Our warehouse customers wrap pallets wherever they stand, often where a fixed wrapping machine has no room.
We want a mobile pallet stretch wrapping robot: a battery vehicle that drives round a standing pallet by itself and winds film on it.

1. Volume is 250 a year. Works cost should not exceed €6,500.
2. Loads range from 800 × 600 to 1,200 × 1,000 mm. Film must reach from 100 mm above the floor to 1,900 mm.
3. A new load size must need no floor marks and no programming. There is 1,500 mm of free floor round the load.
4. Film rolls are 500 mm wide and 250 mm across, on a 76 mm core, and weigh up to 20 kg. The film must be stretched by 120 to 250% before it reaches the load, which takes up to 190 N.
5. Travel on the straights: at least 55 m/min.
6. One person changes the roll without threading film between moving parts by hand.
7. Parked, it is at most 1,200 mm high, so that people see over it, and 2,100 mm long. Mass without film: 325 kg.
8. It runs on 24 V and draws 550 W on average while wrapping. One charge covers 60 loads of two minutes each. It recharges overnight from a 230 V socket.
9. It is led by hand between loads; the handle takes 300 N. The top of the film roll's support takes a 150 N sideways knock.
10. Forklifts carry it on forks of 100 × 35 mm, 320 mm between centres.
11. If it touches a person ahead, it stops before a rigid part reaches them. The film unit must not come down on feet, nor sink when power fails. Finger guarding follows ISO 13857, and stop functions ISO 13849, PL d.
12. It works indoors on dry, level floors, IP20.

**Design reasoning**

**What the brief loads**

The film head carries the 20 kg roll up and down. I allow 44 kg for the head and 16 kg for whatever carries it, both estimates. The vehicle must pull itself and the film, hold its line while the film tugs at it, and stay upright with the head raised. Film 500 mm wide that starts 49 mm above the floor needs about 1,350 mm of lift to reach 1,900 mm.

**Reaching 1,900 mm from a 1,200 mm machine**

A fixed mast would have to be nearly as tall as the load, so it breaks the parked height. A telescopic mast fits, but it needs two sets of long guides and a chain, which the cost aim doesn't favour. I choose an arm that swings on one pin.

The pin is 995 mm up and the arm is 1,190 mm long. It swings from 42.5° below level to 38.5° above, which lifts 1,190 × (0.676 + 0.623) = 1,545 mm. The film's top edge reaches 2,094 mm. Parked, the machine is 1,071 mm high and 1,899 mm long.

The head's middle hangs about 180 mm behind its pivot, so hanging free it would tilt. A tie rod 44 mm above the arm's two pivots makes a parallelogram and keeps it plumb. The moment is 64 × 9.81 × 0.18 = 113 N m. At the lowest position the rod's lever is 44 × cos 42.5° = 32 mm, so it pulls 3.5 kN; its rod ends are rated at 32 kN. One end has a 2 mm thread pitch and the other 1.5 mm, so turning the rod in place sets the head plumb.

**A lift that cannot sink**

A rope winch is cheap, but a parted rope drops the head. A screw jack with a Tr 20 × 4 screw locks itself: its lead angle is 4°, under the friction angle of about 6°. Shaking can undo that, so a spring-applied 1 N m brake also holds the jack's motor. Even without friction the load turns the screw with only 3.2 kN × 4 mm / 2π = 2 N m, and the worm gear passes on a fraction of it.

With the arm level, the moment is 64 × 9.81 × 1.19 + 16 × 9.81 × 0.55 = 833 N m. The jack works hardest at the bottom, where its lever is only 194 mm: 833 × cos 42.5° / 0.194 = 3.2 kN, against 3.6 kN rated. At 22 mm/s a full lift takes about 17 s.

The arm is a 60 × 50 × 4 box tube. Where its side plates end, 628 N × 0.79 m gives 496 N m, or 36 N/mm² on 13.6 cm³. S235, which yields at 235, is ample, and the swing changes the stress by only about 10 N/mm², too little to tire the welds.

**Following any load without a map**

A scanner with a steering motor would work, but it adds a drive, a sensor and software. A sprung feeler wheel that runs along the load and turns the front fork does the same mechanically. Its arm and tyre need a safety scanner to watch ahead of them, so what it saves is the drive and the steering software. Its spring pulls 277 N on a 100 mm lever, or 28 N m. The feeler stands 398 mm ahead of the kingpin, so it presses on the load with about 70 N.

A gyro counts laps by heading, so load size doesn't matter. An inductive switch slows the cart when the fork is 20° to the right.

**Grip on the steered wheels**

The head hangs behind the rear axle and lifts the front. Nine 20 mm steel plates sit on the nose, to the left, opposite the post. Each adds 7.4 × 9.81 × 550/605 = 66 N to the steered wheels. These then carry an estimated 775 N with the arm level and a full roll. Without the plates under 200 N would remain, too little to steer by. This costs 67 kg, more than the mass limit allows.

**Driving and stopping**

One 400 W motor drives both 250 mm rear wheels through a 32:1 differential transaxle. 2,650/32 = 83 rpm gives 65 m/min. Rated torque of 38 N m gives 304 N at the tyres. Rolling takes about 388 × 9.81 × 0.03 = 114 N, and the rest is for film drag.

The brake gives 4 × 32 / 0.125 = 1,024 N, which stops 388 kg from full speed in 0.22 m, plus the reaction time. A polycarbonate hoop in front trips two switches. On the middle line it stands 341 mm ahead of the upright tiller, the first rigid part there.

**Stretching film**

Three 50 mm rubber rollers stand in a row. One gearmotor brakes the first; another drives the other two. Electronic speed control sets the stretch, where a fixed gear pair would need changing. Each motor gives 8.5 × 30/50 / 0.025 = 204 N at the rubber, against the film's 190 N. The fast rollers pay out 65 m/min, and the slow one can feed up to 30.

With the door open, film is laid straight across the rollers. Four idlers on the door weave it in as it shuts, two of them pressing it on the rubber. Inlet and exit slots are at most 8 mm wide and over 20 mm from any nip.

The roll's spindle is 16 mm S355 bar. A 150 N knock at 382 mm above its foot gives 57 N m, or 142 N/mm².

**What 250 a year allows**

Frame, post, arm and head are laser-cut, folded or sawn steel, mostly S235, welded without large tools. Two box tubes across the chassis are also the fork pockets, with 140 × 40 mm inside.

An injection tool for the body shell, at an assumed €150,000, would add €600 to each machine in the first year. So shell, arm casing, panel surround and head cover are vacuum-formed ABS. That asks for draft, 2.6° on the arm casing and 3° on the head cover, and routed openings. The head's roof is 8 mm aluminium, laser-cut, with milled bearing seats. Most small round parts are turned.

Transaxle, jack, gearmotors, wheels, batteries, drives and safety relay are bought.

**Power and cables**

Two 12 V, 90 Ah gel blocks hold 2,160 Wh. At the brief's mean draw, sixty loads take 2 h × 550 W = 1,100 Wh, about half, though at 23 A the blocks give less than their nominal charge. The 12 A charger returns those 46 Ah in about four hours, plus the final charging stage.

The head's cables climb inside the post, hang in a free loop at the arm's pin, run through the beam and cross to the head in a conduit.

**Assembly and service**

The welded chassis takes transaxle, fork and bumper hinges first, then jack, batteries, electrics and shell. The arm is pinned on. The head is built on a bench, hung and set plumb before the casing closes. Tiller and hoop come last. Batteries slide out on the left behind a screwed hatch. The panel is the lid over the fuses and control board.

**Check against the brief**

1. Cost: not costed; the parts are to be priced before release. The arm, passive steering, formed covers and untooled weldments serve it; the safety scanner of point 11 works against it.
2. Film height: 49 to 2,094 mm, met at the top. The shorter arm of point 7 reaches 49 + 1,396 + 500 = 1,945 mm; whether the 45 mm to spare there, and the 51 mm at the bottom, cover the film's narrowing as it stretches is to be worked out and tested. Circling the smallest load: to be tested.
3. No marks or programming: met. Free floor: along the sides the outer flank runs about 1,370 mm from the load. At full lock the hoop sweeps 1,470 mm from the turning centre, which isn't the load's corner, so corners are to be tested.
4. Roll size: met. Stretch: speeds suffice by calculation. The force has 7% to spare, but losses in gears, bearings and pressed rubber come off that; they are to be worked out, and the stretch is to be tested.
5. Speed: met by calculation, 65 m/min.
6. Threading: met at the rubber rollers, by the door. With the drives cut off, the film's end must still be passed by hand through the inlet slot and round two free idlers at the exit; to be tested.
7. Height and length: met. Mass: missed, at an estimated 368 kg. The counterweight is the reason. The arm must shrink to about 1,075 mm, with its pin on the head raised to match: that still lifts 1,075 × 1.299 = 1,396 mm and spares two plates, 15 kg. The conduit to the head then starts 85 mm further forward, inside the shell's rear edge, so its way is to be worked out. Can the buyer accept the other 28 kg?
8. 24 V: met. Mean draw: not shown. At rated load, drives and controls take 21 + 13 − 3 + 2.8 = 34 A, or 810 W, without the lift, so the mean over a whole wrap must be worked out. Mean draw, loads per charge and recharging: to be tested.
9. Handle: 300 N at 0.95 m gives about 125 N/mm² at the tiller's pivot, and at 0.91 m about 180 in the 25 mm kingpin of S355, both under 235; met. Spindle: met, 142 of 355 N/mm².
10. Forks: the pockets fit, but only from the left, with forks up to about 900 mm long. At rest the feeler's arm stands in line with the front pocket on the right, and longer forks would meet it. How long are the buyer's? Even with the arm down, the centre of mass lies about over the rear fork, by estimate, so carrying is to be tested, and the roll comes off first. A strap from the 26 mm lashing eye in the left plate to the truck's fork carriage keeps it from sliding off. Half the robot's weight, 1.8 kN, bends the plate with about 140 N/mm². Holding it from tipping: missed. The strap runs along the forks and has no lever against a tilt about the rear one. Only the front fork's own weight in its closed pocket works against that, about 25 kg at 320 mm, or 78 N m. A hold for the tail is to be worked out.
11. Stopping ahead: missed on the right. Stopping takes an estimated 285 to 320 mm. The middle line has 341 mm, to be tested, but 300 mm to the right the feeler's arm stands only about 235 mm behind the round hoop. The feeler's tyre leads the hoop by 38 mm when steering straight, and doesn't sense people. A safety laser scanner must watch the floor ahead of the feeler's arm and tyre and stop the cart in time; its fields at the load's corners, and with a person ahead at the handle, are to be worked out, and it strains the cost aim. Feet: a hanging plate under the head trips a switch and has 13 mm of travel. Cut to the outline of the head's base, it would leave about 60 mm of the film roll uncovered, so it reaches 2 mm past a full roll. Out there a foot lifts the nearer switch only half as far. It trips after 3 mm, or about 5 mm with the plate's bending, by estimate, and the lift takes up to 5 mm more to stop; to be tested. Power failure: met by the self-locking screw and the brake on its motor. Film slots: 8 mm is the most that ISO 13857 allows at 20 mm, so they are to be measured. Film cutter: met by its sizes. Its edge lies 2 mm behind the guard. Behind a 5 mm gap the standard asks for 10 mm, but up to 4 mm of gap 2 mm is enough, so the gap is 3.5 mm. Over the guard a finger would still reach the edge from behind, so a second plate with the same gap covers the blade's back; that film still enters the gaps is to be tested. PL d: to be validated.
12. IP20: to be tested. The steering relies on a dry floor, and corners must be taken below full speed.

The model that follows doesn't have the scanner, the shorter arm or the hold against tipping yet. All three must be in before its release, and the buyer must have answered on the mass and the forks' length.

design.py (build123d, millimetres) builds the pieces and their assembly, and ends with product, the parts list, where each made piece names the folder of its shop programs. Its other words: bodies: what moves as one, the first standing still; joins: how the copies of a body hold; joints: a tree, each at 0 in the pose drawn; stops: copies that meet at the end of a range; loops: pins that close a linkage; couples: gears, screws, belts and cables; followers: pushed along until they touch; rolls: how it runs on the floor; springs: their two ends; cables: drawn only; order: each copy with the way it comes from, and how far; show: about six seconds of the product at work; along: threaded on before the wire is fixed; carries: the load of its use; yearly: how many are made in a year; spec: the ratings, loads, sizes and flows of such a product; drives: what moves each axis; tools: tool points with their payload; unit: two parts of one bought reducer or screw. Part 1 of 6:

FILE: design.py
"""Mobile pallet stretch wrapping robot with a swinging lift arm and a two-motor pre-stretch carriage."""

import functools
import math

from build123d import *

# x runs forward from the rear axle, y to the left, z up from the floor.

X, Y, Z = Vector(1, 0, 0), Vector(0, 1, 0), Vector(0, 0, 1)
SIDES = (-1, 1)
PITCH = {3: 0.5, 4: 0.7, 5: 0.8, 6: 1, 8: 1.25, 10: 1.5, 12: 1.75, 16: 1, 20: 1.5, 22: 1.5}
CLEAR = {3: 3.4, 4: 4.5, 5: 5.5, 6: 6.6, 8: 9, 10: 11, 12: 12.5}
LEAD = 0.5  # lead-in chamfer of shafts and bores
EDGE_BREAK = 0.3  # milled or ground at 45 degrees on the cut edges that a hand meets; small pieces are tumbled instead
FORM_PLAY = 0.2  # room for the scatter of a formed wall
PRESS, SLIP = 0.06, 0.03  # interference of a bush or spring pin, and play of a slipped seat
N7, K5 = 0.02, 0.01  # interference of a ball bearing's outer and inner ring, each against a shoulder
CLINCH = {4: (5.4, 7.9, 2), 5: (6.4, 8.7, 2), 6: (8.7, 11, 4)}  # self-clinching nuts: hole, body and its height
DOWEL, DOWEL_L, DOWEL_PROUD = 5, 16, 6  # spring pins that locate the kingpin's housing and the carriage's roof

# Chassis
HALF = 350  # half the body's width
SILL = 18  # ground clearance
TUBE_W, TUBE_H, TUBE_T, TUBE_R = 150, 50, 5, 8  # fork pockets
TUBE_X, TUBE_Z = (181, 501), 233
TUBE_LOW, TUBE_TOP = TUBE_Z - TUBE_H / 2, TUBE_Z + TUBE_H / 2
WELL = (TUBE_X[0] + TUBE_W / 2, TUBE_X[1] - TUBE_W / 2)  # the gap between the pockets
PLATE_T = 5
TRAY_X, TRAY_T, TRAY_R = (135, 432), 6, 6  # its rear wall stands 10 clear of the tyres
GUSSET_Y, GUSSET_REACH = 195, 540  # under the front fork tube, outside the steered wheels' sweep
TRAY_WAYS, GLAND_PITCH = [(0, 185), (-215, 172), (215, 172)], 1.5  # M12 glands for the cables of tiller and bumper switches
TRAY_FLOOR = SILL + TRAY_T
SIDE_FRONT, SIDE_NOTCH = 540, (484, 140)
FEELER_NOTCH = 462  # deeper on the right, for the feeler arm's swing into its buffer
LASHING_HOLE, LASHING_AT = 26, (455, 174)  # eye in the left plate for a strap to the truck's fork carriage
BATTERY = (208, 260, 168)  # 12 V 90 Ah gel block, case BCI 24 without its posts, lying on its side, posts forward
BATTERY_X, BATTERY_PLAY, RAIL = TRAY_X[0] + TRAY_T + TRAY_R, 3, (8, 25)  # on the flat floor, with room for a case 2 over size
PAD, PAD_AT, PAD_SQUEEZE = (80, 140, 12), (297, 108), 3  # foam on the hatch takes up the two blocks' length
BATTERY_Y = [HALF - PAD[2] + PAD_SQUEEZE - BATTERY[1] / 2 - k * BATTERY[1] for k in (0, 1)]
BAY_END = BATTERY_Y[1] - BATTERY[1] / 2
POST_Y, POST_Z, POST_H, TERMINAL_D = 95, 143, 10, 26  # battery posts, from the block's middle and bottom
BAY_OPENING = (408, 200)  # its front and top: the blocks pass with their terminals and leads on
HATCH_T, HATCH_X = 3, 358  # battery hatch on the left
HATCH_HOLES, HAND_HOLE, HAND_HOLE_AT = [(418, 40), (418, 180), (280, 226), (340, 226)], (56, 90), (381, 82)
BATTERY_PLUG, BATTERY_PLUG_AT = (37, 81, 16), Vector(388, 262, TRAY_FLOOR)  # pulled through the hatch's open hand hole
INLET_AT, INLET_PITCH, INLET_DEPTH = (392, TUBE_Z), 40, 40  # IEC 60320 C14 flange inlet
BOX_T, BOX_REAR, BOX_HALF = 5, -126, 292  # drive box round the transaxle
RELEASE_HOLE, RELEASE_AT = (60, 80), (-242, 84)  # for the hand that frees the brake
DECK_T = 6
DECK_TOP = TUBE_TOP + DECK_T
DECK_FRONT, DECK_WINDOW = 340, (-5, -228)  # open over the battery posts and the motor's terminals
NOSE_T = 20
NOSE_TOP = TUBE_TOP + NOSE_T
NOSE_LEFT = [(698, 62, 10), (682, 220, 30), (640, 290, 30)]
WEIGHT_FRONT, WEIGHT_X, WEIGHTS = [(678, 58, 10), (656, 214, 30), (606, 280, 30)], 442, 9
EARTH_AT = Vector(318, 292, DECK_TOP)  # earth stud, masked before painting

# Traction
WHEEL_D, WHEEL_W, WHEEL_RIM, WHEEL_HUB = 250, 50, 186, 47
AXLE_Z = WHEEL_D / 2
AXLE_D, AXLE_SHOULDER, AXLE_FLANGE, AXLE_SLOT = 25, 299, 90, 36
AXLE_HALF = 286  # to a flange's face; shims, 1 thick as drawn, fill what the welded box leaves
SHIM_T = BOX_HALF - BOX_T - AXLE_HALF
AXLE_BOLTS = [(a * 34, AXLE_Z + b * 34) for a in SIDES for b in SIDES]
AXLE_BEARING, AXLE_BEARING_Y, AXLE_SEAL = (30, 55, 13), 262, (28.6, 42, 7)  # 6006 and its lip seal
MOTOR_AT = (-56, 72)  # traction motor's axis from the axle
MOTOR_Y = (45, 230)
TRACTION_RATIO = 32
CAP_D, CAP_T = 38, 7

# Steering, in the fork's frame: x along its heading, origin on the floor under the kingpin
KING_X, STEER, STEER_LEFT = 605, -38, 38
FORK_HALF, FORK_T, FORK_TOP, FORK_TOP_T = 30, 6, 200, 8
FRONT_D, FRONT_W, FRONT_HUB, FRONT_IN, FRONT_BORE, FRONT_AXLE_D = 200, 50, 58, 95, 20, 30
FRONT_Z = FRONT_D / 2
FRONT_END = FRONT_IN + FRONT_HUB + 0.6
KING_BEARING, KING_SHOULDER, KING_SPACER = (25, 52, 15), 32, 26  # 6205
KING_FLANGE, KING_PCD = (104, 10), 85
LEVER_Z = NOSE_TOP + 2 * (KING_BEARING[2] + KING_SPACER)
LEVER_T, LEVER_R, LEVER_ANGLE, LEVER_EYE, KING_FLATS = 8, 100, -97, 7, 20  # spring lever
STOP_BUFFER, STOP_PAD, STOP_LUG_H = (40, 30), (45, 12, 54), 48  # a rubber buffer on a welded pad ends each swing
STOP_R, STOP_ANGLE = 75, 22  # the lug on the fork's top that meets the left buffer; the spring throws the cross bar's end on the right one
FORK_EDGE = 76  # half the width of the fork's top, whose edge the corner switch reads
COUNTER_R, COUNTER_L, COUNTER_TRIP, COUNTER_SET = 104, 90, -20, 3  # past its trip angle the cart slows for a corner, on loads from 600 to 2400 long
ANCHOR_X, ANCHOR_Y, ANCHOR_T, EYE_BOLT_X = 256, -85, 4, 288  # an eye bolt sets the spring's pull
SPRING_Z = LEVER_Z + LEVER_T / 2
STEER_SPRING = dict(wire=4.5, outer=36, active_coils=37, free_length=226)
BAR, BAR_T, BAR_R, BAR_X, BAR_Y, BAR_Z = 35, 3, 5, 108, -265, 174  # cross bar and its spigot
STOP_DROP = TUBE_LOW - BAR_Z
FEELER_ANGLE, SPIGOT_L, BAR_VENT = -62, 205, 70
BAR_MITRE = (90 + FEELER_ANGLE) / 2
FEELER_TUBE, FEELER_T, FEELER_R = 40, 2, 4
FEELER_START, FEELER_KNEE, FEELER_RISE, FEELER_SLOPE, FEELER_PIN = 12, 298, 60, 28, 618
FEELER_CRANK, FEELER_ELBOW = FEELER_RISE / math.sin(math.radians(FEELER_SLOPE)), FEELER_KNEE + FEELER_RISE / math.tan(math.radians(FEELER_SLOPE))
FEELER_END, FEELER_TIP = FEELER_PIN + 30, (64, 48, 8)
FEELER_HOLES = (32, 82, 132, 182)
PIN_D, PIN_Z = 20, (50, 378)
FEELER_D, FEELER_W, FEELER_RIM, FEELER_HUB, FEELER_Z = 390, 92, 204, 76, 128
COLLAR_D, COLLAR_H = 32, 22
FEELER_LIFT = BAR_Z + FEELER_RISE - FEELER_TUBE / 2 - (FEELER_Z + FEELER_HUB / 2 + COLLAR_H)

# Tiller, in the fork's frame
TILLER_AT = (172, 88)
TILLER_W, TILLER_D, TILLER_T, TILLER_CORNER = 40, 30, 2, 3
TILLER_TAIL, TILLER_FOOT, TILLER_R, TILLER_TIP = 66, 120, 680, 68
TILLER_RISE, TILLER_BEND, TILLER_SWING = 81, 71, 60
SLEEVE_D, SLEEVE_L, TILLER_STOP_D = 20, 47, 14
TILLER_WAY = (26, 11, TILLER_D / 2)  # the buttons' cable leaves here
RETURN_EAR, RETURN_ROOT, RETURN_Y, RETURN_X = (42, 32), 55, -9, -13  # the spring that swings it upright, between the fork's sides
RETURN_T, RETURN_W, RETURN_EYE = 4, 13, 6
TILLER_SPRING = dict(wire=3.5, outer=26, active_coils=28, free_length=143)
GRIP_D, GRIP_T, GRIP_R, GRIP_LEG, GRIP_REAR = 16, 1.5, 92, 27, 58
POD, POD_WALL, POD_X = (70, 54), 3, (-55, 92)
POD_SCREWS = [(x, s * 28) for x in (-8, 34) for s in SIDES]
BUTTON_Y = 14
BUFFER, BUFFER_PAD = (30, 30), 15

# Bumper
HOOP_T, HOOP_H, HOOP_Z, HOOP_X = 4, 104, 74, (545, 810)
HINGE_AT, LEAF_T, LEAF_W, LEAF_H = (555, 328), 3, 18, 114
HINGE_SLEEVE, HINGE_BORE, HINGE_FLOAT = (12, 1.5), 12.5, 1.2  # the bolt clamps the leaf on a sleeve, which turns in the bracket
HOOP_HOLES = (-38, -10, 10, 38)
BUMP, LEAF_REACH = 6, -13  # a leaf turns by these degrees either way, until its flag meets the bracket
SWITCH, SWITCH_AT, SWITCH_HOLES, SHELF_T = (30, 70, 30), (515, 249, HOOP_Z), [(s * 10, -15) for s in SIDES], 5

# Post and arm; the arm's frame has its origin in the top pivot and the arm along -x
PIVOT = Vector(472, -283, 995)
POST_L, POST_W, POST_T, POST_R, POST_TOP, POST_CUT = 120, 100, 5, 8, 910, 45
FOOT_T, FOOT_WAY = 12, (56, 28)  # the cables rise behind the fork tube and through the foot in corrugated sleeves
CLIP_AT = Vector(470, PIVOT.Y + POST_W / 2, 800)  # the screw of the P-clip that holds the carriage's cables in the post
POST_LOW = TUBE_TOP + FOOT_T
LAMP_Z, LAMP_D, VENT_Z = 862, 58, 805
POST_HOLES = [(u, z) for u in (-46, 46) for z in (698, 748)]
HOOD_T, HOOD_WRAP, HOOD_SCREWS = 2, 71, [(s * 25, 956) for s in SIDES]
ARM_L, ARM_DOWN, ARM_LIFT = 1190, 42.5, 81
BEAM_H, BEAM_W, BEAM_T, BEAM_R, BEAM_Z, BEAM_X = 60, 50, 4, 6, -12, (-ARM_L + 76, -72)
BEAM_CAP_T, BEAM_GLANDS = 5, {16: (-10, -26), 12: (13, -26)}  # glands grip the carriage's two cables at the beam's mouth
CHEEK_T, CHEEK_R = 6, 27
HUB_D, HUB_Y, HUB_SCREW_Y, PIVOT_D, PIVOT_FLAT = 38, (12, 32), 18, 25, (12, 1.5)  # a hub in each cheek: the tie rod's lock nut passes between them
BOSS_D, BOSS_SPIGOT, BOSS_L, BUSH = 44, 36, 16, (25, 28, 16.5, 35, 1.5)
TIE_RISE, TIE_D, TIE_T, TIE_END, TIE_PIN, BALL_W = 44, 22, 4, 42, 16, 21  # levelling parallelogram
TIE_PITCHES, TIE_THREAD_L, TOMMY_D = (2, 1.5), 34, 6  # a turn of the rod changes its length by 0.5, which tilts the carriage 0.9 degrees
TIE_SPACER = (24, (POST_W - 2 * POST_T - BALL_W) / 2)
CONDUIT_X = -1085
CASING_HALF, CASING_T, CASING_R, CASING_KNEE = 62, 3, 69, (-250, -107)
CASING_SEAM, CASING_LIP, CASING_UNDER, CASING_DRAFT = 3, 53, 26, 2.6
CASING_TOP_END, CASING_UNDER_X, CASING_WRAP = -ARM_L + 45, (-ARM_L + 60, -430), 62
JACK_BASE, JACK_EYE = Vector(375, PIVOT.Y, 62), Vector(-286, 0, -60)  # both pins
JACK_PIN, JACK_TUBE, JACK_ROD, JACK_TOP, JACK_LEAD = 16, 45, 30, 610, 4
JACK_MOTOR_AT, JACK_MOTOR_D, JACK_MOTOR_L, JACK_BRAKE_L = Vector(26, 35, 57), 56, 132, 29  # between the batteries and the tray's front wall

# Shell: height, rear, front, half width, fullness on the right and on the left, and sideways shift of its level sections
SHELL = [(100, -246, 722, 365, 4, 5.4, 4), (260, -238, 714, 357, 4, 5.2, 4), (350, -233, 707, 351, 3.9, 4.7, 4), (430, -223, 695, 341, 3.7, 4.1, 3),
         (500, -207, 675, 329, 3.5, 3.7, 3),
         (570, -178, 639, 311, 3.3, 3.4, 2), (640, -131, 591, 287, 3.1, 3.1, 1), (700, -73, 531, 260, 3, 3, 0), (750, -5, 457, 226, 2.9, 2.9, 0),
         (785, 60, 388, 184, 2.8, 2.8, 0),
         (806, 116, 328, 132, 2.6, 2.6, 6), (817, 165, 279, 76, 2.4, 2.4, 30), (821, 203, 241, 24, 2.2, 2.2, 62)]
SHELL_T, SHELL_REAR_EDGE, SHELL_SIDE_EDGE, SHELL_FRONT_EDGE = 3.4, 128, 265, 212
SHELL_STEP_X, SHELL_NOTCH = 579, (538, -250, 277)
ARCH_R, ARCH_TOE, SHELL_HOLE = 141, 24, 7
SHELL_SCREWS, SHELL_SCREW_Z, TAB_T, TAB_LEAN, TAB_BACK = (13, 129, 245), 284, 3, 3.5, SHELL_T + 0.25
SLOPE, SLOPE_AT = 42, (0, 325, 505)  # the left slope that carries the panel
CROWN, CROWN_AT = 37, (0, 287, 603)  # the surround's face
RECESS, RECESS_AT, GASKET_T = (372, 222), (238, -226), 1  # in the slope's frame
LID_HOLES, LID_OPENING, INSERT_D = (350, 190), ((68, 404), (-324, -128)), 7  # the surround is the lid over fuses and board
SCREEN_AT, SCREEN_CUT, SCREEN_HOLES = (262, -226), (250, 166), (266, 182)
BUTTON_HOLE, KEY_HOLE = 22.3, 16.3  # IEC 60947-5-1 holes for 22 and 16 mm devices
NOTCH_D, BUTTON_NOTCH, KEY_NOTCH = 3.2, 11.35, 9  # and the notches that keep them from turning
STOP_AT, START_AT, KEY_AT = (86, -156), (86, -222), (-62, 574)

# Carriage, in its own frame: origin on the floor under its pivot
PIVOT_Z = PIVOT.Z - ARM_L * math.sin(math.radians(ARM_DOWN))
BASE_Z, BASE_T, ROOF_Z, ROOF_T = 25, 5, 577, 8  # the roof lies inside the cover
BASE_TOP, ROOF_TOP = BASE_Z + BASE_T, ROOF_Z + ROOF_T
SAFETY_Z, SAFETY_T, HANGER_D, HANGER_SINK = 9, 3, 8, 9.2  # the safety plate hangs under the base, and lifts a switch when it meets something
HANGERS = [Vector(-95, -172), Vector(-305, -182), Vector(-225, 150), Vector(-95, 145)]
SAFETY_SWITCHES = [Vector(-168, -135), Vector(-222, 126)]  # however the plate tilts, one trips within 3.7 of lift, its bending aside
SAFETY_TOP, SAFETY_SWITCH_H, PLUNGER_L, PLUNGER_STROKE = SAFETY_Z + SAFETY_T, 55, 30, 14
SAFETY_TRAVEL = BASE_Z - SAFETY_TOP  # the braked lift stops within 5 from full speed, and within 1.5 from its creep
PLATE_REACH = 127  # the safety plate's, from the spindle: 2 past a full roll
FRONT, FRONT_LEFT, CHANNEL_X, CHANNEL_Y, RIGHT, LEFT, REAR = -35, -48, -80, 72, -195, 168, -327
WALL_T, PANEL_T, DOOR_T, DOOR_Z = 3, 1.5, 2, (BASE_TOP + 2, 610)
CORNER, CORNER_ANGLE, CORNER_L, HINGE_S, JAMB_T = Vector(REAR, 83), 65, 94, 53, 6
HINGE_Z, HINGE_L, HINGE_OUT = (103, 516), 90, 4
BOLT_AT, BOLT_D, BOLT_HOLE, BOLT_LIFT, BOLT_NOTCH = Vector(-313, -98), 10, 10.4, 8, 4  # drop bolt: it holds the door to base and roof against the film's pull
KNOB_Z, KNOB_NECK, GUIDE_Z = 480, 8, 556
YOKE_Z, YOKE_BOLTS = (-80, 100), [(s * 24, z) for s in SIDES for z in (-64, 84)]
PANEL_BEND, PANEL_END = -158, (-205, -135)
PANEL_HOLES = [(-49, z) for z in (49, 297, 546)] + [(x, 564) for x in (-105, -146)]
TONGUE = (-154, 552)  # the wall reaches back under the roof for the panel's top screws
VENTS, VENT_W = [(-104, 106), (-104, 489)], 4.5
VENT_RINGS = ((34, 45, 14), (23, 0, 15), (12, 45, 24))  # radius, the first web's angle, and the degrees that a slot ends short of a web's middle
FRONT_HOLES = [(y, 335) for y in (-150, -88, 88, 150)] + [(y, 215) for y in (-150, -88)]
GLAND_AT = (-166, 500)
LUG, LUG_H, LUG_DOWEL = 20, 12, 16
ANGLE_S, ANGLE_LEG, ANGLE_T, ANGLE_HOLE = HINGE_S + 18, 25, 4, 16  # ties the jamb to the roof
MODULE, GEAR_Z, MOTOR_Z, GEAR_W, BACKLASH = 2, 30, 50, 16, 0.15
GEAR_HUB_D, GEAR_HUB_L = 30, 30
GEAR_LOW = ROOF_TOP + 17
ROLLER_D, CORE_D, CORE_T, JOURNAL, GEAR_BORE = 50, 40, 2, 15, 14
ROLLER_Z, FILM_Z = (44, 564), 49  # 520 of face for 500 mm film, on a core of 500 to 520 that stands at FILM_Z
ROW_ANGLE, ROW_START, ROLLER_PITCH = -70, 76, 80  # the rollers stand on a line through the door's hinge
TUCK = 12  # two of the door's rollers tuck the film in between the rubber ones, and two pinch it on the slow and the first fast one
SLIDER, SLIDER_PLAY, PINCH_TRAVEL, TANG = (-8.5, 5, 12), 0.2, 1.5, (2, 3)  # a pinch roller's ends slide in the door's tabs: back, front and width
PINCH_SPRING, PINCH_FITTED = dict(wire=1.25, outer=8.5, active_coils=5, free_length=18.5), 14  # 59 N at each end
STUB_D, STUB_L, FLOAT = 37, 12, 1  # a stub's glued seat, and the upper bearing's end play each way
GEAR_TOP, GEAR_FLOAT = GEAR_LOW + GEAR_HUB_L, 0.2  # a roller's washer seats on the steel stub, clear of the acetal hub
GEAR_KEY, KEY_Z, KEYWAY_TOP = (5, 5, 25), GEAR_LOW + 14.5, GEAR_BORE / 2 + 2.3  # DIN 6885
ROLLER_BEARING, HOUSING, HOUSING_PCD = (15, 32, 9), (54, 14), 43  # 6002
REGISTER, REGISTER_PLAY = 1.5, 0.06  # a milled seat in base and roof centres each housing
HOUSING_Z = (BASE_TOP - REGISTER, ROOF_TOP - REGISTER)
GEARMOTOR_SIZES = ((62, 52, 40, 205), (72, 60, 45, 235))  # slow and fast: diameter, screw circle, pilot and length
IDLER_D, IDLER_T, IDLER_BEARING, IDLER_GAP, ROD_D = 25, 2, (8, 22, 7), 3, 12  # 608
IDLER_FLOAT = 0.6  # an idler stands on its lower spacer with this end play; the rod's shoulders are clear of both bearings
INLET_IDLER, EXIT_IDLER = Vector(-265, 153.5), Vector(-250, -179)
SHIELD_T, SHIELD_INWARD, SHIELD_HOLES = 2, 29, [(-184, z) for z in (49, 297, 546)]  # a guard behind the rubber rollers
FILM_SLOT, EXIT_Y, EXIT_X = 8, -116, (-281.5, -274)  # the film enters and leaves by slots of 8, over 20 from any nip, to ISO 13857
TENON_HOLE, TENON = 8, (7.5, 4)  # the guard's tenons stand in round holes of base and roof
SHORT_Z, DANCER_T = (ROLLER_Z[0] - IDLER_GAP, ROLLER_Z[1] + IDLER_GAP), 4  # between the dancer's arms and the door's tabs
DANCER_AT, DANCER_ARM, DANCER_ANGLE, DANCER_SWING, DANCER_D, DANCER_FLAT = Vector(-311, -130), 33, -50, 20, 12, 4.5
DANCER_LOW = BASE_Z - 2  # the shaft's foot: its washer leaves 1 of end play under the bush's flange
CAM_Z, CAM_T, CAM_ARM, CAM_STOP, CAM_ANCHOR = ROOF_TOP + 11, 6, (40, 65), (20, 42), Vector(-204, -159)
CAM_LOBE, CAM_OFFSET, CAM_PIN, CAM_PLAY = 24, (12, -75), 8, 0.3  # the eccentric that the tension sensor reads, and the solid stop pin in its slot
CAM_PULL, CAM_EAR, CAM_EYE, TAB_PITCH = -36, 16, 4, 14
DANCER_SPRING = dict(wire=2.5, outer=19, active_coils=14, free_length=74)
SPINDLE_AT, SPINDLE_D, SPINDLE_NECK, SPINDLE_TOP = Vector(-175, 311), 16, 420, 450
SPINDLE_FOOT, SPINDLE_PCD, LINING_T = (50, 8), 36, 3  # under the cone
CONE_Z, CONE_D, DRAG_Z = (BASE_TOP + SPINDLE_FOOT[1] + LINING_T, 122), 75, (125, 147)  # the cone fits a 76 mm film core
DRAG_SPRING = dict(wire=2, outer=23, active_coils=4, free_length=30)
COVER_T, COVER_RIM, COVER_TOP, COVER_DRAFT, COVER_STEP, COVER_DOOR_EDGE = 3, 569, 655, 3, -121, 613
COVER_RIGHT, COVER_FRONT, COVER_LEFT, COVER_REAR, COVER_JOG = -207, -28, 175, -334, 3  # beside the door it steps in
EYE_AT, EYE_SLOT, EYE_DEPTH, SENSOR_WAY = Vector(-100, -183, 622), (-80, 84, 20), 24, Vector(-140, -115)  # the slot runs into the front corner
EYE_AIM = 35
BRACKET_T, EAR_W = 2, 20
REED_Y, REED_GAP = -55, 4
SENSOR_R, SENSOR_ANGLE, SENSOR_Z = 35.5, -22, ROOF_TOP + 14  # the tension sensor's face, from the dancer's axis
SENSOR_L, SENSOR_OUT, EYE_OUT = 50, 22, 8
STRETCH_DRIVES, DRIVE_RAIL = [(-128, 250), (-128, 385)], (6, 25)
CUTTER, CUTTER_T, CUTTER_BASE_T, CUTTER_TOP = [(-266, -150), (-228, -150), (-222, -178), (-190, -178)], 2, 3, 156
BLADE_X, BLADE_W, BLADE_Z, BLADE_T, BEVEL = -204, 24, (118, 176), 1.5, 20
GUARD_TOP, GUARD_SLOT, GUARD_GAP = 192, 168, 3.5  # the film reaches the edge through a gap too narrow for a finger
GUARD_SIDE = BLADE_X - BLADE_W / 2 - 2  # guard and shield stand 2 past the blade's ends
CUTTER_HOLES, BLADE_HOLES = [(-252, -134), (-229, -134)], (128, 146)

# Electrics on their plate under the shell
RACK_X, RACK_Y, RACK_H, RACK_T = (-112, 250), (-154, 284), 20, 5
RACK_TOP = DECK_TOP + RACK_H
RACK_HOLES = [(x, y) for x in (-100, 228) for y in (RACK_Y[0] + 10, RACK_Y[1] - 10)]
CHARGER, CHARGER_AT = (220, 120, 68), (105, -88)
DRIVE, DRIVE_AT = (120, 76, 42), [(170, 106), (170, 20)]
SMALL_DRIVE = (90, 66, 32)
CONTACTOR, CONTACTOR_AT = (56, 44, 58), [(74, 185), (74, 245)]
RELAY, RELAY_AT = (100, 90, 60), (-40, 205)
FUSE, FUSE_AT = (80, 26, 24), (180, 180)  # the fuses lie under the lid
BRANCH, BRANCH_AT = (50, 76, 30), (185, 240)
GYRO, GYRO_AT = (50, 40, 24), (-64, -56)  # it counts a lap for each 360 degrees of heading, whatever the load's size and shape
BOARD, BOARD_CORNER, BOARD_AT, BOARD_INSET, STANDOFF = (160, 110, 1.6), 3, (-15, 40), 5, 10
PLUGS = {"supply": (-57, 45), "key": (-38, 45), "start": (0, 47), "panel": (24, 45), "charger": (47, 47), "safety": (-57, -44),
         "brake": (-38, -46), "lamp": (-19, -45), "corner": (4, -47), "tiller": (28, -46), "bus": (52, -47),
         "lift brake": (-72, 8), "gyro": (71, 32)}  # plugs on the board

# P-clip in the post, as sold
P_CLIP_D = 14  # diameter of the cable, pipe or hose that it holds
P_CLIP_W = 12  # width of the steel band
P_CLIP_T = 0.8  # thickness of the band
P_CLIP_LINER = 1.5  # thickness of the rubber under the band
P_CLIP_BEND = 1.5  # inner radius of the upper leg's bend
P_CLIP_HOLE = 5.3  # screw hole
P_CLIP_HX = 14.0  # from the bundle's axis to the screw
P_CLIP_END = 20.0  # from the bundle's axis to the legs' end
P_CLIP_RUN = 6.48  # straight rubber on the lower leg
P_CLIP_ARC = 292  # how far the rubber goes round the loop
P_CLIP_WIDE = 14.4  # width over the rubber


def heading(angle):
    return Vector(math.cos(math.radians(angle)), math.sin(math.radians(angle)))


DOOR_AXIS = CORNER + heading(CORNER_ANGLE) * HINGE_S + heading(CORNER_ANGLE + 90) * HINGE_OUT


def in_row(reach, inward=0):
    """A point by the line of the rollers: how far from the door's hinge, and how far behind the line."""
    return DOOR_AXIS + heading(ROW_ANGLE) * reach + heading(ROW_ANGLE + 90) * inward


# With the door open the film is laid straight across the three rubber rollers; the door's rollers weave it in as it shuts
ROW = [ROW_START + k * ROLLER_PITCH for k in range(3)]
MESH, NIP = MODULE * (GEAR_Z + MOTOR_Z) / 2, (ROLLER_D + IDLER_D) / 2
ROLLERS = [in_row(reach) for reach in ROW]
PINCHES = [Pos(in_row(ROW[0] - NIP)) * Rot(Z=ROW_ANGLE), Pos(in_row(ROW[1], -NIP)) * Rot(Z=ROW_ANGLE + 90)]  # x toward the rubber
TUCKS = [in_row(reach + ROLLER_PITCH / 2, TUCK) for reach in ROW[:2]]
DOOR_IDLERS = [place.position for place in PINCHES] + TUCKS
STRETCH_MOTORS = SLOW_MOTOR, FAST_MOTOR = in_row(ROW[0], MESH), in_row(ROW[1] + ROLLER_PITCH / 2, math.sqrt(MESH**2 - ROLLER_PITCH**2 / 4))
TENONS = [Pos(in_row(ROW[0] + ROLLER_PITCH / 2, SHIELD_INWARD + SHIELD_T / 2)) * Rot(Z=ROW_ANGLE), Pos(EXIT_X[1] + 12, EXIT_Y - 1.5 * SHIELD_T)]
COUNTER_ANGLE = COUNTER_TRIP - math.degrees(math.asin(FORK_EDGE / COUNTER_R))
COUNTER_AT = tuple(Vector(KING_X, 0) + heading(COUNTER_ANGLE) * COUNTER_R)[:2]
DANCER_IDLER = DANCER_AT + heading(DANCER_ANGLE) * DANCER_ARM

FORK = Pos(KING_X, 0) * Rot(Z=STEER)
FEELER = FORK * Pos(BAR_X, BAR_Y, BAR_Z) * Rot(Z=FEELER_ANGLE)  # x along the feeler arm
TILLER = FORK * Pos(TILLER_AT[0], 0, TILLER_AT[1]) * Rot(Y=-TILLER_RISE)  # x along the tiller's foot
TIP = Pos(TILLER_FOOT, 0, TILLER_R) * Rot(Y=-TILLER_BEND) * Pos(0, 0, -TILLER_R)  # start of its straight tip
ARM = Pos(PIVOT) * Rot(Y=-ARM_DOWN)
CARRIAGE = Pos(PIVOT.X - ARM_L * math.cos(math.radians(ARM_DOWN)), PIVOT.Y)
JAMB = Pos(CORNER) * Rot(Z=CORNER_ANGLE)  # x along the carriage's slanted corner, y outward
SLOPE_PLANE = Plane(SLOPE_AT, X, Y * math.sin(math.radians(SLOPE)) + Z * math.cos(math.radians(SLOPE)))
CROWN_PLANE = Plane(CROWN_AT, X, Y * math.sin(math.radians(CROWN)) + Z * math.cos(math.radians(CROWN)))
UP = (Align.CENTER, Align.CENTER, Align.MIN)
DOWN = (Align.CENTER, Align.CENTER, Align.MAX)


def spot(frame, *point):
    return (frame * Pos(*point)).position


def way(frame, direction):
    return spot(frame, direction) - frame.position


def at(point, direction=Z, x=None):
    """The place at point whose z axis has that direction."""
    return Plane(origin=Vector(point), x_dir=x, z_dir=Vector(direction)).location


JACK_LINE = spot(ARM, JACK_EYE) - JACK_BASE
JACK_L = JACK_LINE.length
JACK = Pos(JACK_BASE) * Rot(Y=math.degrees(math.atan2(JACK_LINE.X, JACK_LINE.Z)))
JACK_STROKE = (spot(ARM * Rot(Y=ARM_LIFT), JACK_EYE) - JACK_BASE).length - JACK_L
LUGS = [Pos(FRONT - WALL_T - LUG / 2, -110), Pos(CHANNEL_X - WALL_T - LUG / 2, 8), Pos(FRONT_LEFT - WALL_T - LUG / 2, 120),
        Pos(-165, LEFT - WALL_T - LUG / 2) * Rot(Z=90)]
ROOF_DOWELS = [spot(place, 0, LUG_DOWEL, ROOF_Z) for place in LUGS[::3]]
ANGLE = JAMB * Pos(ANGLE_S, -JAMB_T, ROOF_TOP) * Rot(Z=-90)  # x inward
SENSOR = Pos(DANCER_AT) * Rot(Z=SENSOR_ANGLE) * Pos(SENSOR_R + SENSOR_OUT, 0, ROOF_TOP)  # its bracket, x away from the cam
EYE = Pos(EYE_AT.X, EYE_AT.Y, ROOF_TOP) * Rot(Z=90 + EYE_AIM)
COVER_FIXINGS = [Pos(x, y, COVER_RIM) * Rot(Z=a) for x, y, a in ((-264, COVER_RIGHT, 90), (COVER_FRONT, -6, 180), (-115, COVER_LEFT, -90))]  # x inward
COVER_SCREW = Rot(Y=COVER_DRAFT) * Pos(0, 0, ROOF_Z + ROOF_T / 2 - COVER_RIM + 0.5)  # into an ear on the roof's edge


# Sketches and features that many pieces share


def outline(corners, plane=Plane.XY):
    """A closed sketch through corners (u, v) or (u, v, radius)."""
    with BuildSketch(plane) as sketch:
        Polygon(*[tuple(c)[:2] for c in corners], align=None)
        for corner in corners:
            if isinstance(corner, tuple) and len(corner) == 3:
                fillet(sketch.vertices().sort_by_distance((*corner[:2], 0))[0], corner[2])
    return sketch.sketch


def strip(points, t, r, plane=Plane.XY):
    """The section of a bent sheet: one face follows points, the metal lies to their left, and bends have the inner radius r."""
    points = [Vector(*p) for p in points]
    normals = [Z.cross(b - a).normalized() for a, b in zip(points, points[1:])]
    near, far = [], []
    for point, a, b in zip(points, normals[:1] + normals, normals + normals[-1:]):
        other, turn = point + (a + b) * (t / (1 + a.dot(b))), a.cross(b).Z
        radii = [(), ()] if abs(turn) < 1e-6 else [(r + t,), (r,)] if turn > 0 else [(r,), (r + t,)]
        near.append((point.X, point.Y, *radii[0]))
        far.append((other.X, other.Y, *radii[1]))
    return outline(near + far[::-1], plane)


def block(xs, ys, zs, mode=Mode.ADD):
    with Locations(tuple(sum(v) / 2 for v in (xs, ys, zs))):
        Box(*(abs(v[1] - v[0]) for v in (xs, ys, zs)), mode=mode)


def peg(d, length, points, direction=Z, mode=Mode.ADD):
    with Locations(*[at(p, direction) for p in points]):
        Cylinder(d / 2, length, align=UP, mode=mode)


def holes(d, depth, points, direction=-Z):
    peg(d, depth, points, direction, Mode.SUBTRACT)


def tapped(d, depth, points, direction=-Z):
    """Blind threads, drilled three pitches deeper."""
    holes(d, depth, points, direction)
    holes(tap_drill(d), depth + 3 * PITCH[d], points, direction)


def tap_drill(d):
    return {8: 6.8, 12: 10.2}.get(d, d - PITCH[d])


def turned(corners):
    """Revolves corners (radius, z) about z."""
    revolve(outline(corners, Plane.XZ), Axis.Z)


def shaft(steps):
    """A stepped shaft from rows (diameter, z from, z to), with a lead-in on each outer edge."""
    corners = [(0, steps[0][1])]
    for k, (d, z0, z1) in enumerate(steps):
        low, high = k == 0 or steps[k - 1][0] < d, k == len(steps) - 1 or steps[k + 1][0] < d
        corners += [(d / 2 - LEAD, z0), (d / 2, z0 + LEAD)] if low else [(d / 2, z0)]
        corners += [(d / 2, z1 - LEAD), (d / 2 - LEAD, z1)] if high else [(d / 2, z1)]
    turned(corners + [(0, steps[-1][2])])


def bore(d, z0, z1, mouths=(True, True)):
    """A bore along z, with lead-ins at its lower and upper mouths."""
    low = [(d / 2 + LEAD, z0), (d / 2, z0 + LEAD)] if mouths[0] else [(d / 2, z0)]
    high = [(d / 2, z1 - LEAD), (d / 2 + LEAD, z1)] if mouths[1] else [(d / 2, z1)]
    revolve(outline([(0, z0), *low, *high, (0, z1)], Plane.XZ), Axis.Z, mode=Mode.SUBTRACT)


def box_tube(w, h, t, r, x0, x1, start=0, end=0, about=Y):
    """A box tube along x, w across y and h across z, its ends mitred by turning them about an axis."""
    with BuildSketch(Plane.YZ.offset(x0 - w)) as profile:
        RectangleRounded(w, h, r)
        RectangleRounded(w - 2 * t, h - 2 * t, r - t, mode=Mode.SUBTRACT)
    extrude(profile.sketch, x1 - x0 + 2 * w)
    split(bisect_by=Plane((x0, 0, 0), z_dir=X.rotate(Axis((0, 0, 0), about), start)))
    split(bisect_by=Plane((x1, 0, 0), z_dir=X.rotate(Axis((0, 0, 0), about), end)), keep=Keep.BOTTOM)


def slot(length, width, plane, centre, angle=0):
    with BuildSketch(plane) as sketch:
        with Locations(centre):
            SlotOverall(length, width, rotation=angle)
    return sketch.sketch


def arc_slot(radius, start, sweep, width, plane=Plane.XY, centre=(0, 0)):
    with BuildSketch(plane) as sketch:
        with BuildLine(mode=Mode.PRIVATE) as middle:
            CenterArc(centre, radius, start, sweep)
        SlotArc(middle.edge(), width)
    return sketch.sketch


def window(w, h, r, plane, centre):
    with BuildSketch(plane) as sketch:
        with Locations(centre):
            RectangleRounded(w, h, r)
    return sketch.sketch


def cut(sketch, depth):
    extrude(sketch, depth, both=True, mode=Mode.SUBTRACT)


def circle_of(count, pcd, centre=(0, 0, 0), start=0):
    return [Vector(centre) + heading(start + k * 360 / count) * (pcd / 2) for k in range(count)]


def corners_of(size, centre, z):
    return [Vector(centre[0] + a * size[0] / 2, centre[1] + b * size[1] / 2, z) for a in SIDES for b in SIDES]


def ears(size, centre, z):
    """The two screws of a cased unit."""
    return [Vector(centre[0] + s * (size[0] / 2 + 7), centre[1], z) for s in SIDES]


def across(y):
    """The plane of x and z at y; it faces right."""
    return Plane.XZ.offset(-y)


# Chassis


def make_fork_tube():
    with BuildPart() as tube:
        box_tube(TUBE_W, TUBE_H, TUBE_T, TUBE_R, -HALF, HALF)
    return tube.part


def plug_screws(centre):
    return [centre + Vector(s * 9.5, -22) for s in SIDES]


def make_tray():
    lip = TUBE_LOW + 0.25  # the front wall meets the fork tube's round corner, and is welded to it all along
    with BuildPart() as tray:
        extrude(strip([(TRAY_X[0], TUBE_LOW), (TRAY_X[0], SILL), (TRAY_X[1], SILL), (TRAY_X[1], lip)], TRAY_T, TRAY_R, Plane.XZ), HALF - PLATE_T, both=True)
        holes(12, TRAY_T, [(TRAY_X[1], *p) for p in TRAY_WAYS], -X)
        holes(3, TRAY_T, plug_screws(BATTERY_PLUG_AT))
    return tray.part


def make_gusset():
    """Leads the post's and the kingpin's loads from the front fork tube down to the tray's floor."""
    foot = SILL + TRAY_T + TRAY_R
    with BuildPart() as gusset:
        extrude(outline([(TRAY_X[1], foot), (TRAY_X[1] + 10, foot), (GUSSET_REACH, TUBE_LOW - 10), (GUSSET_REACH, TUBE_LOW), (TRAY_X[1] + 10, TUBE_LOW),
                         (TRAY_X[1], TUBE_LOW - 10)], Plane.XZ), TRAY_T / 2, both=True)
    return gusset.part


def make_battery_stop():
    """End stop of the batteries."""
    with BuildPart() as stop:
        block((200, 300), (-RAIL[0], 0), (0, RAIL[1]))
    return stop.part


def make_battery_rail():
    """Guides the blocks; its end at the hatch is mitred as a lead-in."""
    end = HALF - 20
    with BuildPart() as rail:
        extrude(outline([(0, BAY_END), (RAIL[0], BAY_END), (RAIL[0], end), (0, end - RAIL[0])]), RAIL[1])
    return rail.part


def make_battery_pad():
    with BuildPart() as pad:
        extrude(window(*PAD[:2], 6, Plane.XY, (0, 0)), PAD[2])
    return pad.part


def side_front(notch):
    return [(SIDE_FRONT, SILL), (SIDE_FRONT, SIDE_NOTCH[1]), (notch, SIDE_NOTCH[1], 10), (notch, TUBE_LOW), (WELL[1], TUBE_LOW), (WELL[1], TUBE_TOP),
            (WELL[0], TUBE_TOP)]


def make_right_plate():
    arch = TRAY_X[0] + TRAY_T / 2
    with BuildPart() as plate:
        extrude(outline([(90, SILL), *side_front(FEELER_NOTCH), (WELL[0], TUBE_LOW), (arch, TUBE_LOW), (arch, 74, arch)], across(PLATE_T - HALF)), PLATE_T)
    return plate.part


def make_left_plate():
    front, top = BAY_OPENING
    with BuildPart() as plate:
        extrude(outline([(front, SILL), *side_front(SIDE_NOTCH[0]), (WELL[0], top), (front, top, 6)], across(HALF)), PLATE_T)
        holes(5, PLATE_T, [(x, HALF, z) for x, z in HATCH_HOLES], -Y)
        cut(window(28, 20, 2, across(HALF), INLET_AT), PLATE_T)
        holes(LASHING_HOLE, PLATE_T, [(LASHING_AT[0], HALF, LASHING_AT[1])], -Y)
        holes(3, PLATE_T, [(INLET_AT[0] + s * INLET_PITCH / 2, HALF, INLET_AT[1]) for s in SIDES], -Y)
    return plate.part


def make_battery_hatch():
    rear, front, top = TRAY_X[0] + 3, WELL[1], TUBE_LOW - 2
    with BuildPart() as hatch:
        extrude(outline([(rear, SILL, 5), (front, SILL, 5), (front, top, 5), (HATCH_X, top, 3), (HATCH_X, 242, 5), (WELL[0] + 6, 242, 5), (WELL[0] + 6, top, 3),
                         (rear, top, 5)], across(HALF + HATCH_T)), HATCH_T)
        holes(CLEAR[5], HATCH_T, [(x, HALF, z) for x, z in HATCH_HOLES], Y)
        cut(window(*HAND_HOLE, 12, across(HALF), HAND_HOLE_AT), HATCH_T)
    return hatch.part


def make_drive_box():
    with BuildPart() as box:
        extrude(strip([(TRAY_X[0], BOX_HALF), (BOX_REAR, BOX_HALF), (BOX_REAR, -BOX_HALF), (TRAY_X[0], -BOX_HALF)], BOX_T, BOX_T, Plane.XY.offset(SILL)),
                TUBE_TOP - SILL)
        block((TUBE_X[0] - TUBE_W / 2, TRAY_X[0]), (-HALF, HALF), (TUBE_LOW, TUBE_TOP), Mode.SUBTRACT)
        cut(slot(2 * AXLE_Z + AXLE_SLOT, AXLE_SLOT, Plane.XZ, (0, 0), 90), HALF)  # the transaxle comes in from below
        holes(CLEAR[8], 2 * HALF, [(x, -HALF, z) for x, z in AXLE_BOLTS], Y)
        cut(slot(130, 28, Plane.YZ.offset(BOX_REAR), (0, 145), 90), 2 * BOX_T)  # vent
        holes(7, BOX_T, [(BOX_REAR, -46, 72)], X)
        cut(window(*RELEASE_HOLE, 15, Plane.YZ.offset(BOX_REAR), RELEASE_AT), 2 * BOX_T)
    return box.part


def make_axle_shim():
    """Origin on the axle; it slides in from below."""
    with BuildPart() as shim:
        extrude(window(AXLE_FLANGE, AXLE_FLANGE, 10, Plane.XY, (0, 0)), SHIM_T)
        cut(slot(AXLE_FLANGE + AXLE_SLOT, AXLE_SLOT, Plane.XY, (AXLE_FLANGE / 2, 0)), SHIM_T)
        holes(CLEAR[8], SHIM_T, [(z - AXLE_Z, x) for x, z in AXLE_BOLTS], Z)
    return shim.part


def make_deck():
    edge = HALF - 4
    with BuildPart() as deck:
        extrude(outline([(BOX_REAR, -BOX_HALF, 10), (-10, -BOX_HALF, 10), (-10, -edge), (288, -edge), (288, -222, 10), (DECK_FRONT, -222, 10),
                         (DECK_FRONT, edge - 24, 10), (WELL[1], edge - 24), (WELL[1], edge), (-10, edge), (-10, BOX_HALF, 10), (BOX_REAR, BOX_HALF, 10)],
                         Plane.XY.offset(TUBE_TOP)), DECK_T)
        cut(window(110, 70, 12, Plane.XY.offset(DECK_TOP), DECK_WINDOW), DECK_T)
        cut(window(RACK_X[1] - RACK_X[0] - 76, RACK_Y[1] - RACK_Y[0] - 60, 20, Plane.XY.offset(DECK_TOP), (sum(RACK_X) / 2 - 4, sum(RACK_Y) / 2)), DECK_T)  # for lightness
        holes(5, DECK_T, [(x, y, DECK_TOP) for x, y in RACK_HOLES])
    return deck.part


def nose_blank():
    with BuildPart() as nose:
        extrude(outline([(WELL[1] + 12, -220), (660, -220, 30), (NOSE_LEFT[0][0], -90, 30), *NOSE_LEFT, (WELL[1] + 12, NOSE_LEFT[-1][1])],
                        Plane.XY.offset(TUBE_TOP)), NOSE_T)
        holes(46, NOSE_T, [(KING_X, 0, NOSE_TOP)])
        holes(8, NOSE_T, circle_of(4, KING_PCD, (KING_X, 0, NOSE_TOP), 45))
        holes(DOWEL, NOSE_T, circle_of(2, KING_PCD, (KING_X, 0, NOSE_TOP)))
    return nose.part


def counter_slot():
    """It sets the corner sensor's trip angle."""
    return arc_slot(COUNTER_R, COUNTER_ANGLE - COUNTER_SET, 2 * COUNTER_SET, CLEAR[12], Plane.XY.offset(NOSE_TOP), (KING_X, 0))


def make_nose_plate():
    """Carries the kingpin."""
    blank, sensor_slot = nose_blank(), counter_slot()
    with BuildPart() as nose:
        add(blank)
        cut(sensor_slot, NOSE_T)
    return nose.part


def make_counterweight():
    """Against the arm's reach, it keeps the steered wheels gripping and the robot upright."""
    with BuildPart() as weight:
        extrude(outline([*WEIGHT_FRONT, (WEIGHT_X, WEIGHT_FRONT[-1][1], 10), (WEIGHT_X, WEIGHT_FRONT[0][1], 10)]), NOSE_T)
    return weight.part


def make_shell_tab():
    """Its face lies on the shell at the origin, with x inward."""
    drop, lean = SHELL_SCREW_Z - DECK_TOP, math.tan(math.radians(TAB_LEAN))
    with BuildPart() as tab:
        extrude(strip([(12 * lean, 12), (-drop * lean, -drop), (28, -drop)], TAB_T, TAB_T, Plane.XZ), 12, both=True)
        holes(CLINCH[6][0], 3 * TAB_T, [(-TAB_BACK, 0, 0)], X - Z * lean)
    return tab.part


def make_spring_anchor():
    with BuildPart() as anchor:
        plan = [(ANCHOR_X + 28, ANCHOR_Y + 24), (ANCHOR_X, ANCHOR_Y + 24), (ANCHOR_X, ANCHOR_Y - 24), (ANCHOR_X + 28, ANCHOR_Y - 24)]
        extrude(strip(plan, ANCHOR_T, ANCHOR_T, Plane.XY.offset(DECK_TOP)), SPRING_Z + 14 - DECK_TOP)
        holes(CLEAR[8], ANCHOR_T, [(ANCHOR_X, ANCHOR_Y, SPRING_Z)], X)
    return anchor.part


def make_hub_cap():
    with BuildPart() as cap:
        shaft([(CAP_D, 0, CAP_T)])
        with Locations((0, 0, CAP_T)):
            CounterSinkHole(CLEAR[8] / 2, 9, counter_sink_angle=90)
    return cap.part


# Steering


def make_kingpin_housing():
    bore_d, depth = KING_BEARING[1] - N7, 2 * KING_BEARING[2] + KING_SPACER
    with BuildPart() as housing:
        shaft([(KING_FLANGE[0], 0, KING_FLANGE[1]), (66, KING_FLANGE[1], depth + 6)])
        bore(bore_d, 0, depth, (True, False))
        bore(46, depth, depth + 6, (False, False))
        holes(CLEAR[8], KING_FLANGE[1], circle_of(4, KING_PCD, start=45), Z)
        holes(DOWEL + 0.1, KING_FLANGE[1], circle_of(2, KING_PCD), Z)
    return housing.part


def make_kingpin():
    top = LEVER_Z + LEVER_T - 0.5
    with BuildPart() as pin:
        shaft([(24.9, FORK_TOP - FORK_TOP_T, FORK_TOP), (KING_SHOULDER, FORK_TOP, NOSE_TOP), (KING_BEARING[0] - SLIP, NOSE_TOP, top)])
        for s in SIDES:
            block((-20, 20), (s * KING_FLATS / 2, s * 20), (LEVER_Z - 1, top), Mode.SUBTRACT)
        tapped(10, 22, [(0, 0, top)])
    return pin.part


def make_kingpin_spacer():
    with BuildPart() as spacer:
        shaft([(KING_SHOULDER, 0, KING_SPACER)])
        bore(KING_BEARING[0] + 0.2, 0, KING_SPACER)
    return spacer.part


def make_spring_lever():
    with BuildPart() as lever:
        extrude(outline([(-24, -26, 20), (LEVER_R + 9, -7.5, 7), (LEVER_R + 9, 7.5, 7), (-24, 26, 20)]), LEVER_T)
        with BuildSketch():
            Circle(KING_BEARING[0] / 2 + 0.1)
            Rectangle(40, KING_FLATS + 0.15, mode=Mode.INTERSECT)
        extrude(amount=LEVER_T, mode=Mode.SUBTRACT)
        holes(LEVER_EYE, LEVER_T, [(LEVER_R, 0, 0)], Z)
    return lever.part

def make_stop_pad():
    """Origin on the buffer's seat; it hangs by its end toward +x."""
    w, t, length = STOP_PAD
    with BuildPart() as pad:
        block((STOP_DROP - length, STOP_DROP), (-w / 2, w / 2), (-t, 0))
        holes(8, t, [(0, 0, 0)])
    return pad.part


def make_stop_lug():
    w, t, _ = STOP_PAD
    with BuildPart() as lug:
        block((-w / 2, w / 2), (-t, 0), (0, STOP_LUG_H))
    return lug.part


def tiller_stop():
    """Where the pin stands that the tiller's tail meets when it is pulled down."""
    tail = Vector(12 - TILLER_TAIL, (TILLER_D + TILLER_STOP_D) / 2).rotate(Axis.Z, TILLER_RISE - TILLER_SWING)
    return TILLER_AT[0] + tail.X, TILLER_AT[1] + tail.Y


def make_fork_side():
    top, front, (u, z) = FORK_TOP - FORK_TOP_T, BAR_X + BAR / 2 + 4, TILLER_AT
    with BuildPart() as side:
        extrude(outline([(-34, 70, 20), (60, 70, 60), (110, z - 30, 60), (u + 30, z - 30, 29), (u + 30, z + 30, 29), (front, z + 30, 8),
                         (front, BAR_Z - BAR / 2), (BAR_X - BAR / 2, BAR_Z - BAR / 2), (BAR_X - BAR / 2, top), (-34, top)], Plane.XZ), FORK_T / 2, both=True)
        holes(FRONT_AXLE_D + 0.2, FORK_T, [(0, -FORK_T / 2, FRONT_Z)], Y)
        holes(CLEAR[12], FORK_T, [(u, -FORK_T / 2, z)], Y)
        holes(TILLER_STOP_D + 0.2, FORK_T, [(tiller_stop()[0], -FORK_T / 2, tiller_stop()[1])], Y)
    return side.part


def make_fork_top():
    with BuildPart() as top:
        extrude(outline([(-40, -42, 10), (20, -FORK_EDGE, 20), (BAR_X, -FORK_EDGE, 20), (BAR_X, FORK_EDGE, 20), (20, FORK_EDGE, 20), (-40, 42, 10)],
                        Plane.XY.offset(FORK_TOP)), -FORK_TOP_T)
        holes(25.1, FORK_TOP_T, [(0, 0, FORK_TOP)])
    return top.part


def make_front_axle():
    with BuildPart() as axle:
        shaft([(FRONT_BORE - 0.1, -FRONT_END, -FRONT_IN), (FRONT_AXLE_D, -FRONT_IN, FRONT_IN), (FRONT_BORE - 0.1, FRONT_IN, FRONT_END)])
        for s in SIDES:
            tapped(10, 20, [(0, 0, s * FRONT_END)], Z * -s)
    return axle.part


def make_tiller_stop():
    with BuildPart() as pin:
        Cylinder(TILLER_STOP_D / 2, 2 * FORK_HALF)
    return pin.part


def make_cross_bar():
    """Along x from the fork's left side to the mitre."""
    with BuildPart() as bar:
        box_tube(BAR, BAR, BAR_T, BAR_R, -FORK_HALF - 8, -BAR_Y, end=BAR_MITRE, about=Z)
        holes(CLEAR[8], BAR_T, [(x, BAR / 2, 0) for x in (0, BAR_VENT)], -Y)
    return bar.part


def make_buffer_pad():
    with BuildPart() as pad:
        Cylinder(BUFFER[0] / 2, BUFFER_PAD, align=UP)
        holes(8, BUFFER_PAD, [(0, 0, 0)], Z)
    return pad.part


def make_feeler_spigot():
    with BuildPart() as spigot:
        box_tube(BAR, BAR, BAR_T, BAR_R, 0, SPIGOT_L, start=-BAR_MITRE, about=Z)
        holes(CLEAR[8], BAR, [(x, BAR / 2, 0) for x in FEELER_HOLES], -Y)
    return spigot.part


def make_feeler_root():
    with BuildPart() as root:
        box_tube(FEELER_TUBE, FEELER_TUBE, FEELER_T, FEELER_R, FEELER_START, FEELER_KNEE, end=-FEELER_SLOPE / 2)
        holes(CLEAR[8], FEELER_TUBE, [(x, FEELER_TUBE / 2, 0) for x in FEELER_HOLES], -Y)
    return root.part


def make_feeler_crank():
    with BuildPart() as crank:
        box_tube(FEELER_TUBE, FEELER_TUBE, FEELER_T, FEELER_R, 0, FEELER_CRANK, FEELER_SLOPE / 2, FEELER_SLOPE / 2)
    return crank.part


def make_feeler_reach():
    with BuildPart() as reach:
        box_tube(FEELER_TUBE, FEELER_TUBE, FEELER_T, FEELER_R, FEELER_ELBOW, FEELER_END, start=-FEELER_SLOPE / 2)
        holes(PIN_D, FEELER_TUBE, [(FEELER_PIN, 0, FEELER_TUBE / 2)])
    return reach.part


def make_feeler_tip():
    with BuildPart() as tip:
        extrude(window(*FEELER_TIP[:2], 4, Plane.YZ, (0, 0)), FEELER_TIP[2])
        holes(8, FEELER_TIP[2], [(0, 0, 0)], X)
    return tip.part


def make_feeler_pin():
    with BuildPart() as pin:
        shaft([(PIN_D - 0.08, *PIN_Z)])
    return pin.part


def collar(d, bore_d, high):
    with BuildPart() as ring:
        shaft([(d, 0, high)])
        bore(bore_d, 0, high)
        holes(6, d / 2, [(d / 2, 0, high / 2)], -X)
    return ring.part


def make_feeler_collar():
    return collar(COLLAR_D, PIN_D, COLLAR_H)


def make_tiller():
    with BuildPart() as tiller:
        with BuildLine(Plane.XZ) as path:
            foot = Line((-TILLER_TAIL, 0), (TILLER_FOOT, 0))
            bend = JernArc(foot @ 1, (1, 0), TILLER_R, TILLER_BEND)
            PolarLine(bend @ 1, TILLER_TIP, TILLER_BEND)
        with BuildSketch(Plane.YZ.offset(-TILLER_TAIL)):
            RectangleRounded(TILLER_W, TILLER_D, TILLER_CORNER)
            RectangleRounded(TILLER_W - 2 * TILLER_T, TILLER_D - 2 * TILLER_T, TILLER_CORNER - TILLER_T, mode=Mode.SUBTRACT)
        sweep(path=path.wire())
        holes(SLEEVE_D, TILLER_W, [(0, TILLER_W / 2, 0)], -Y)
        holes(10, TILLER_T, [TILLER_WAY])
    return tiller.part


def make_tiller_sleeve():
    with BuildPart() as sleeve:
        shaft([(SLEEVE_D - 0.1, -SLEEVE_L / 2, SLEEVE_L / 2)])
        bore(12.3, -SLEEVE_L / 2, SLEEVE_L / 2)
    return sleeve.part
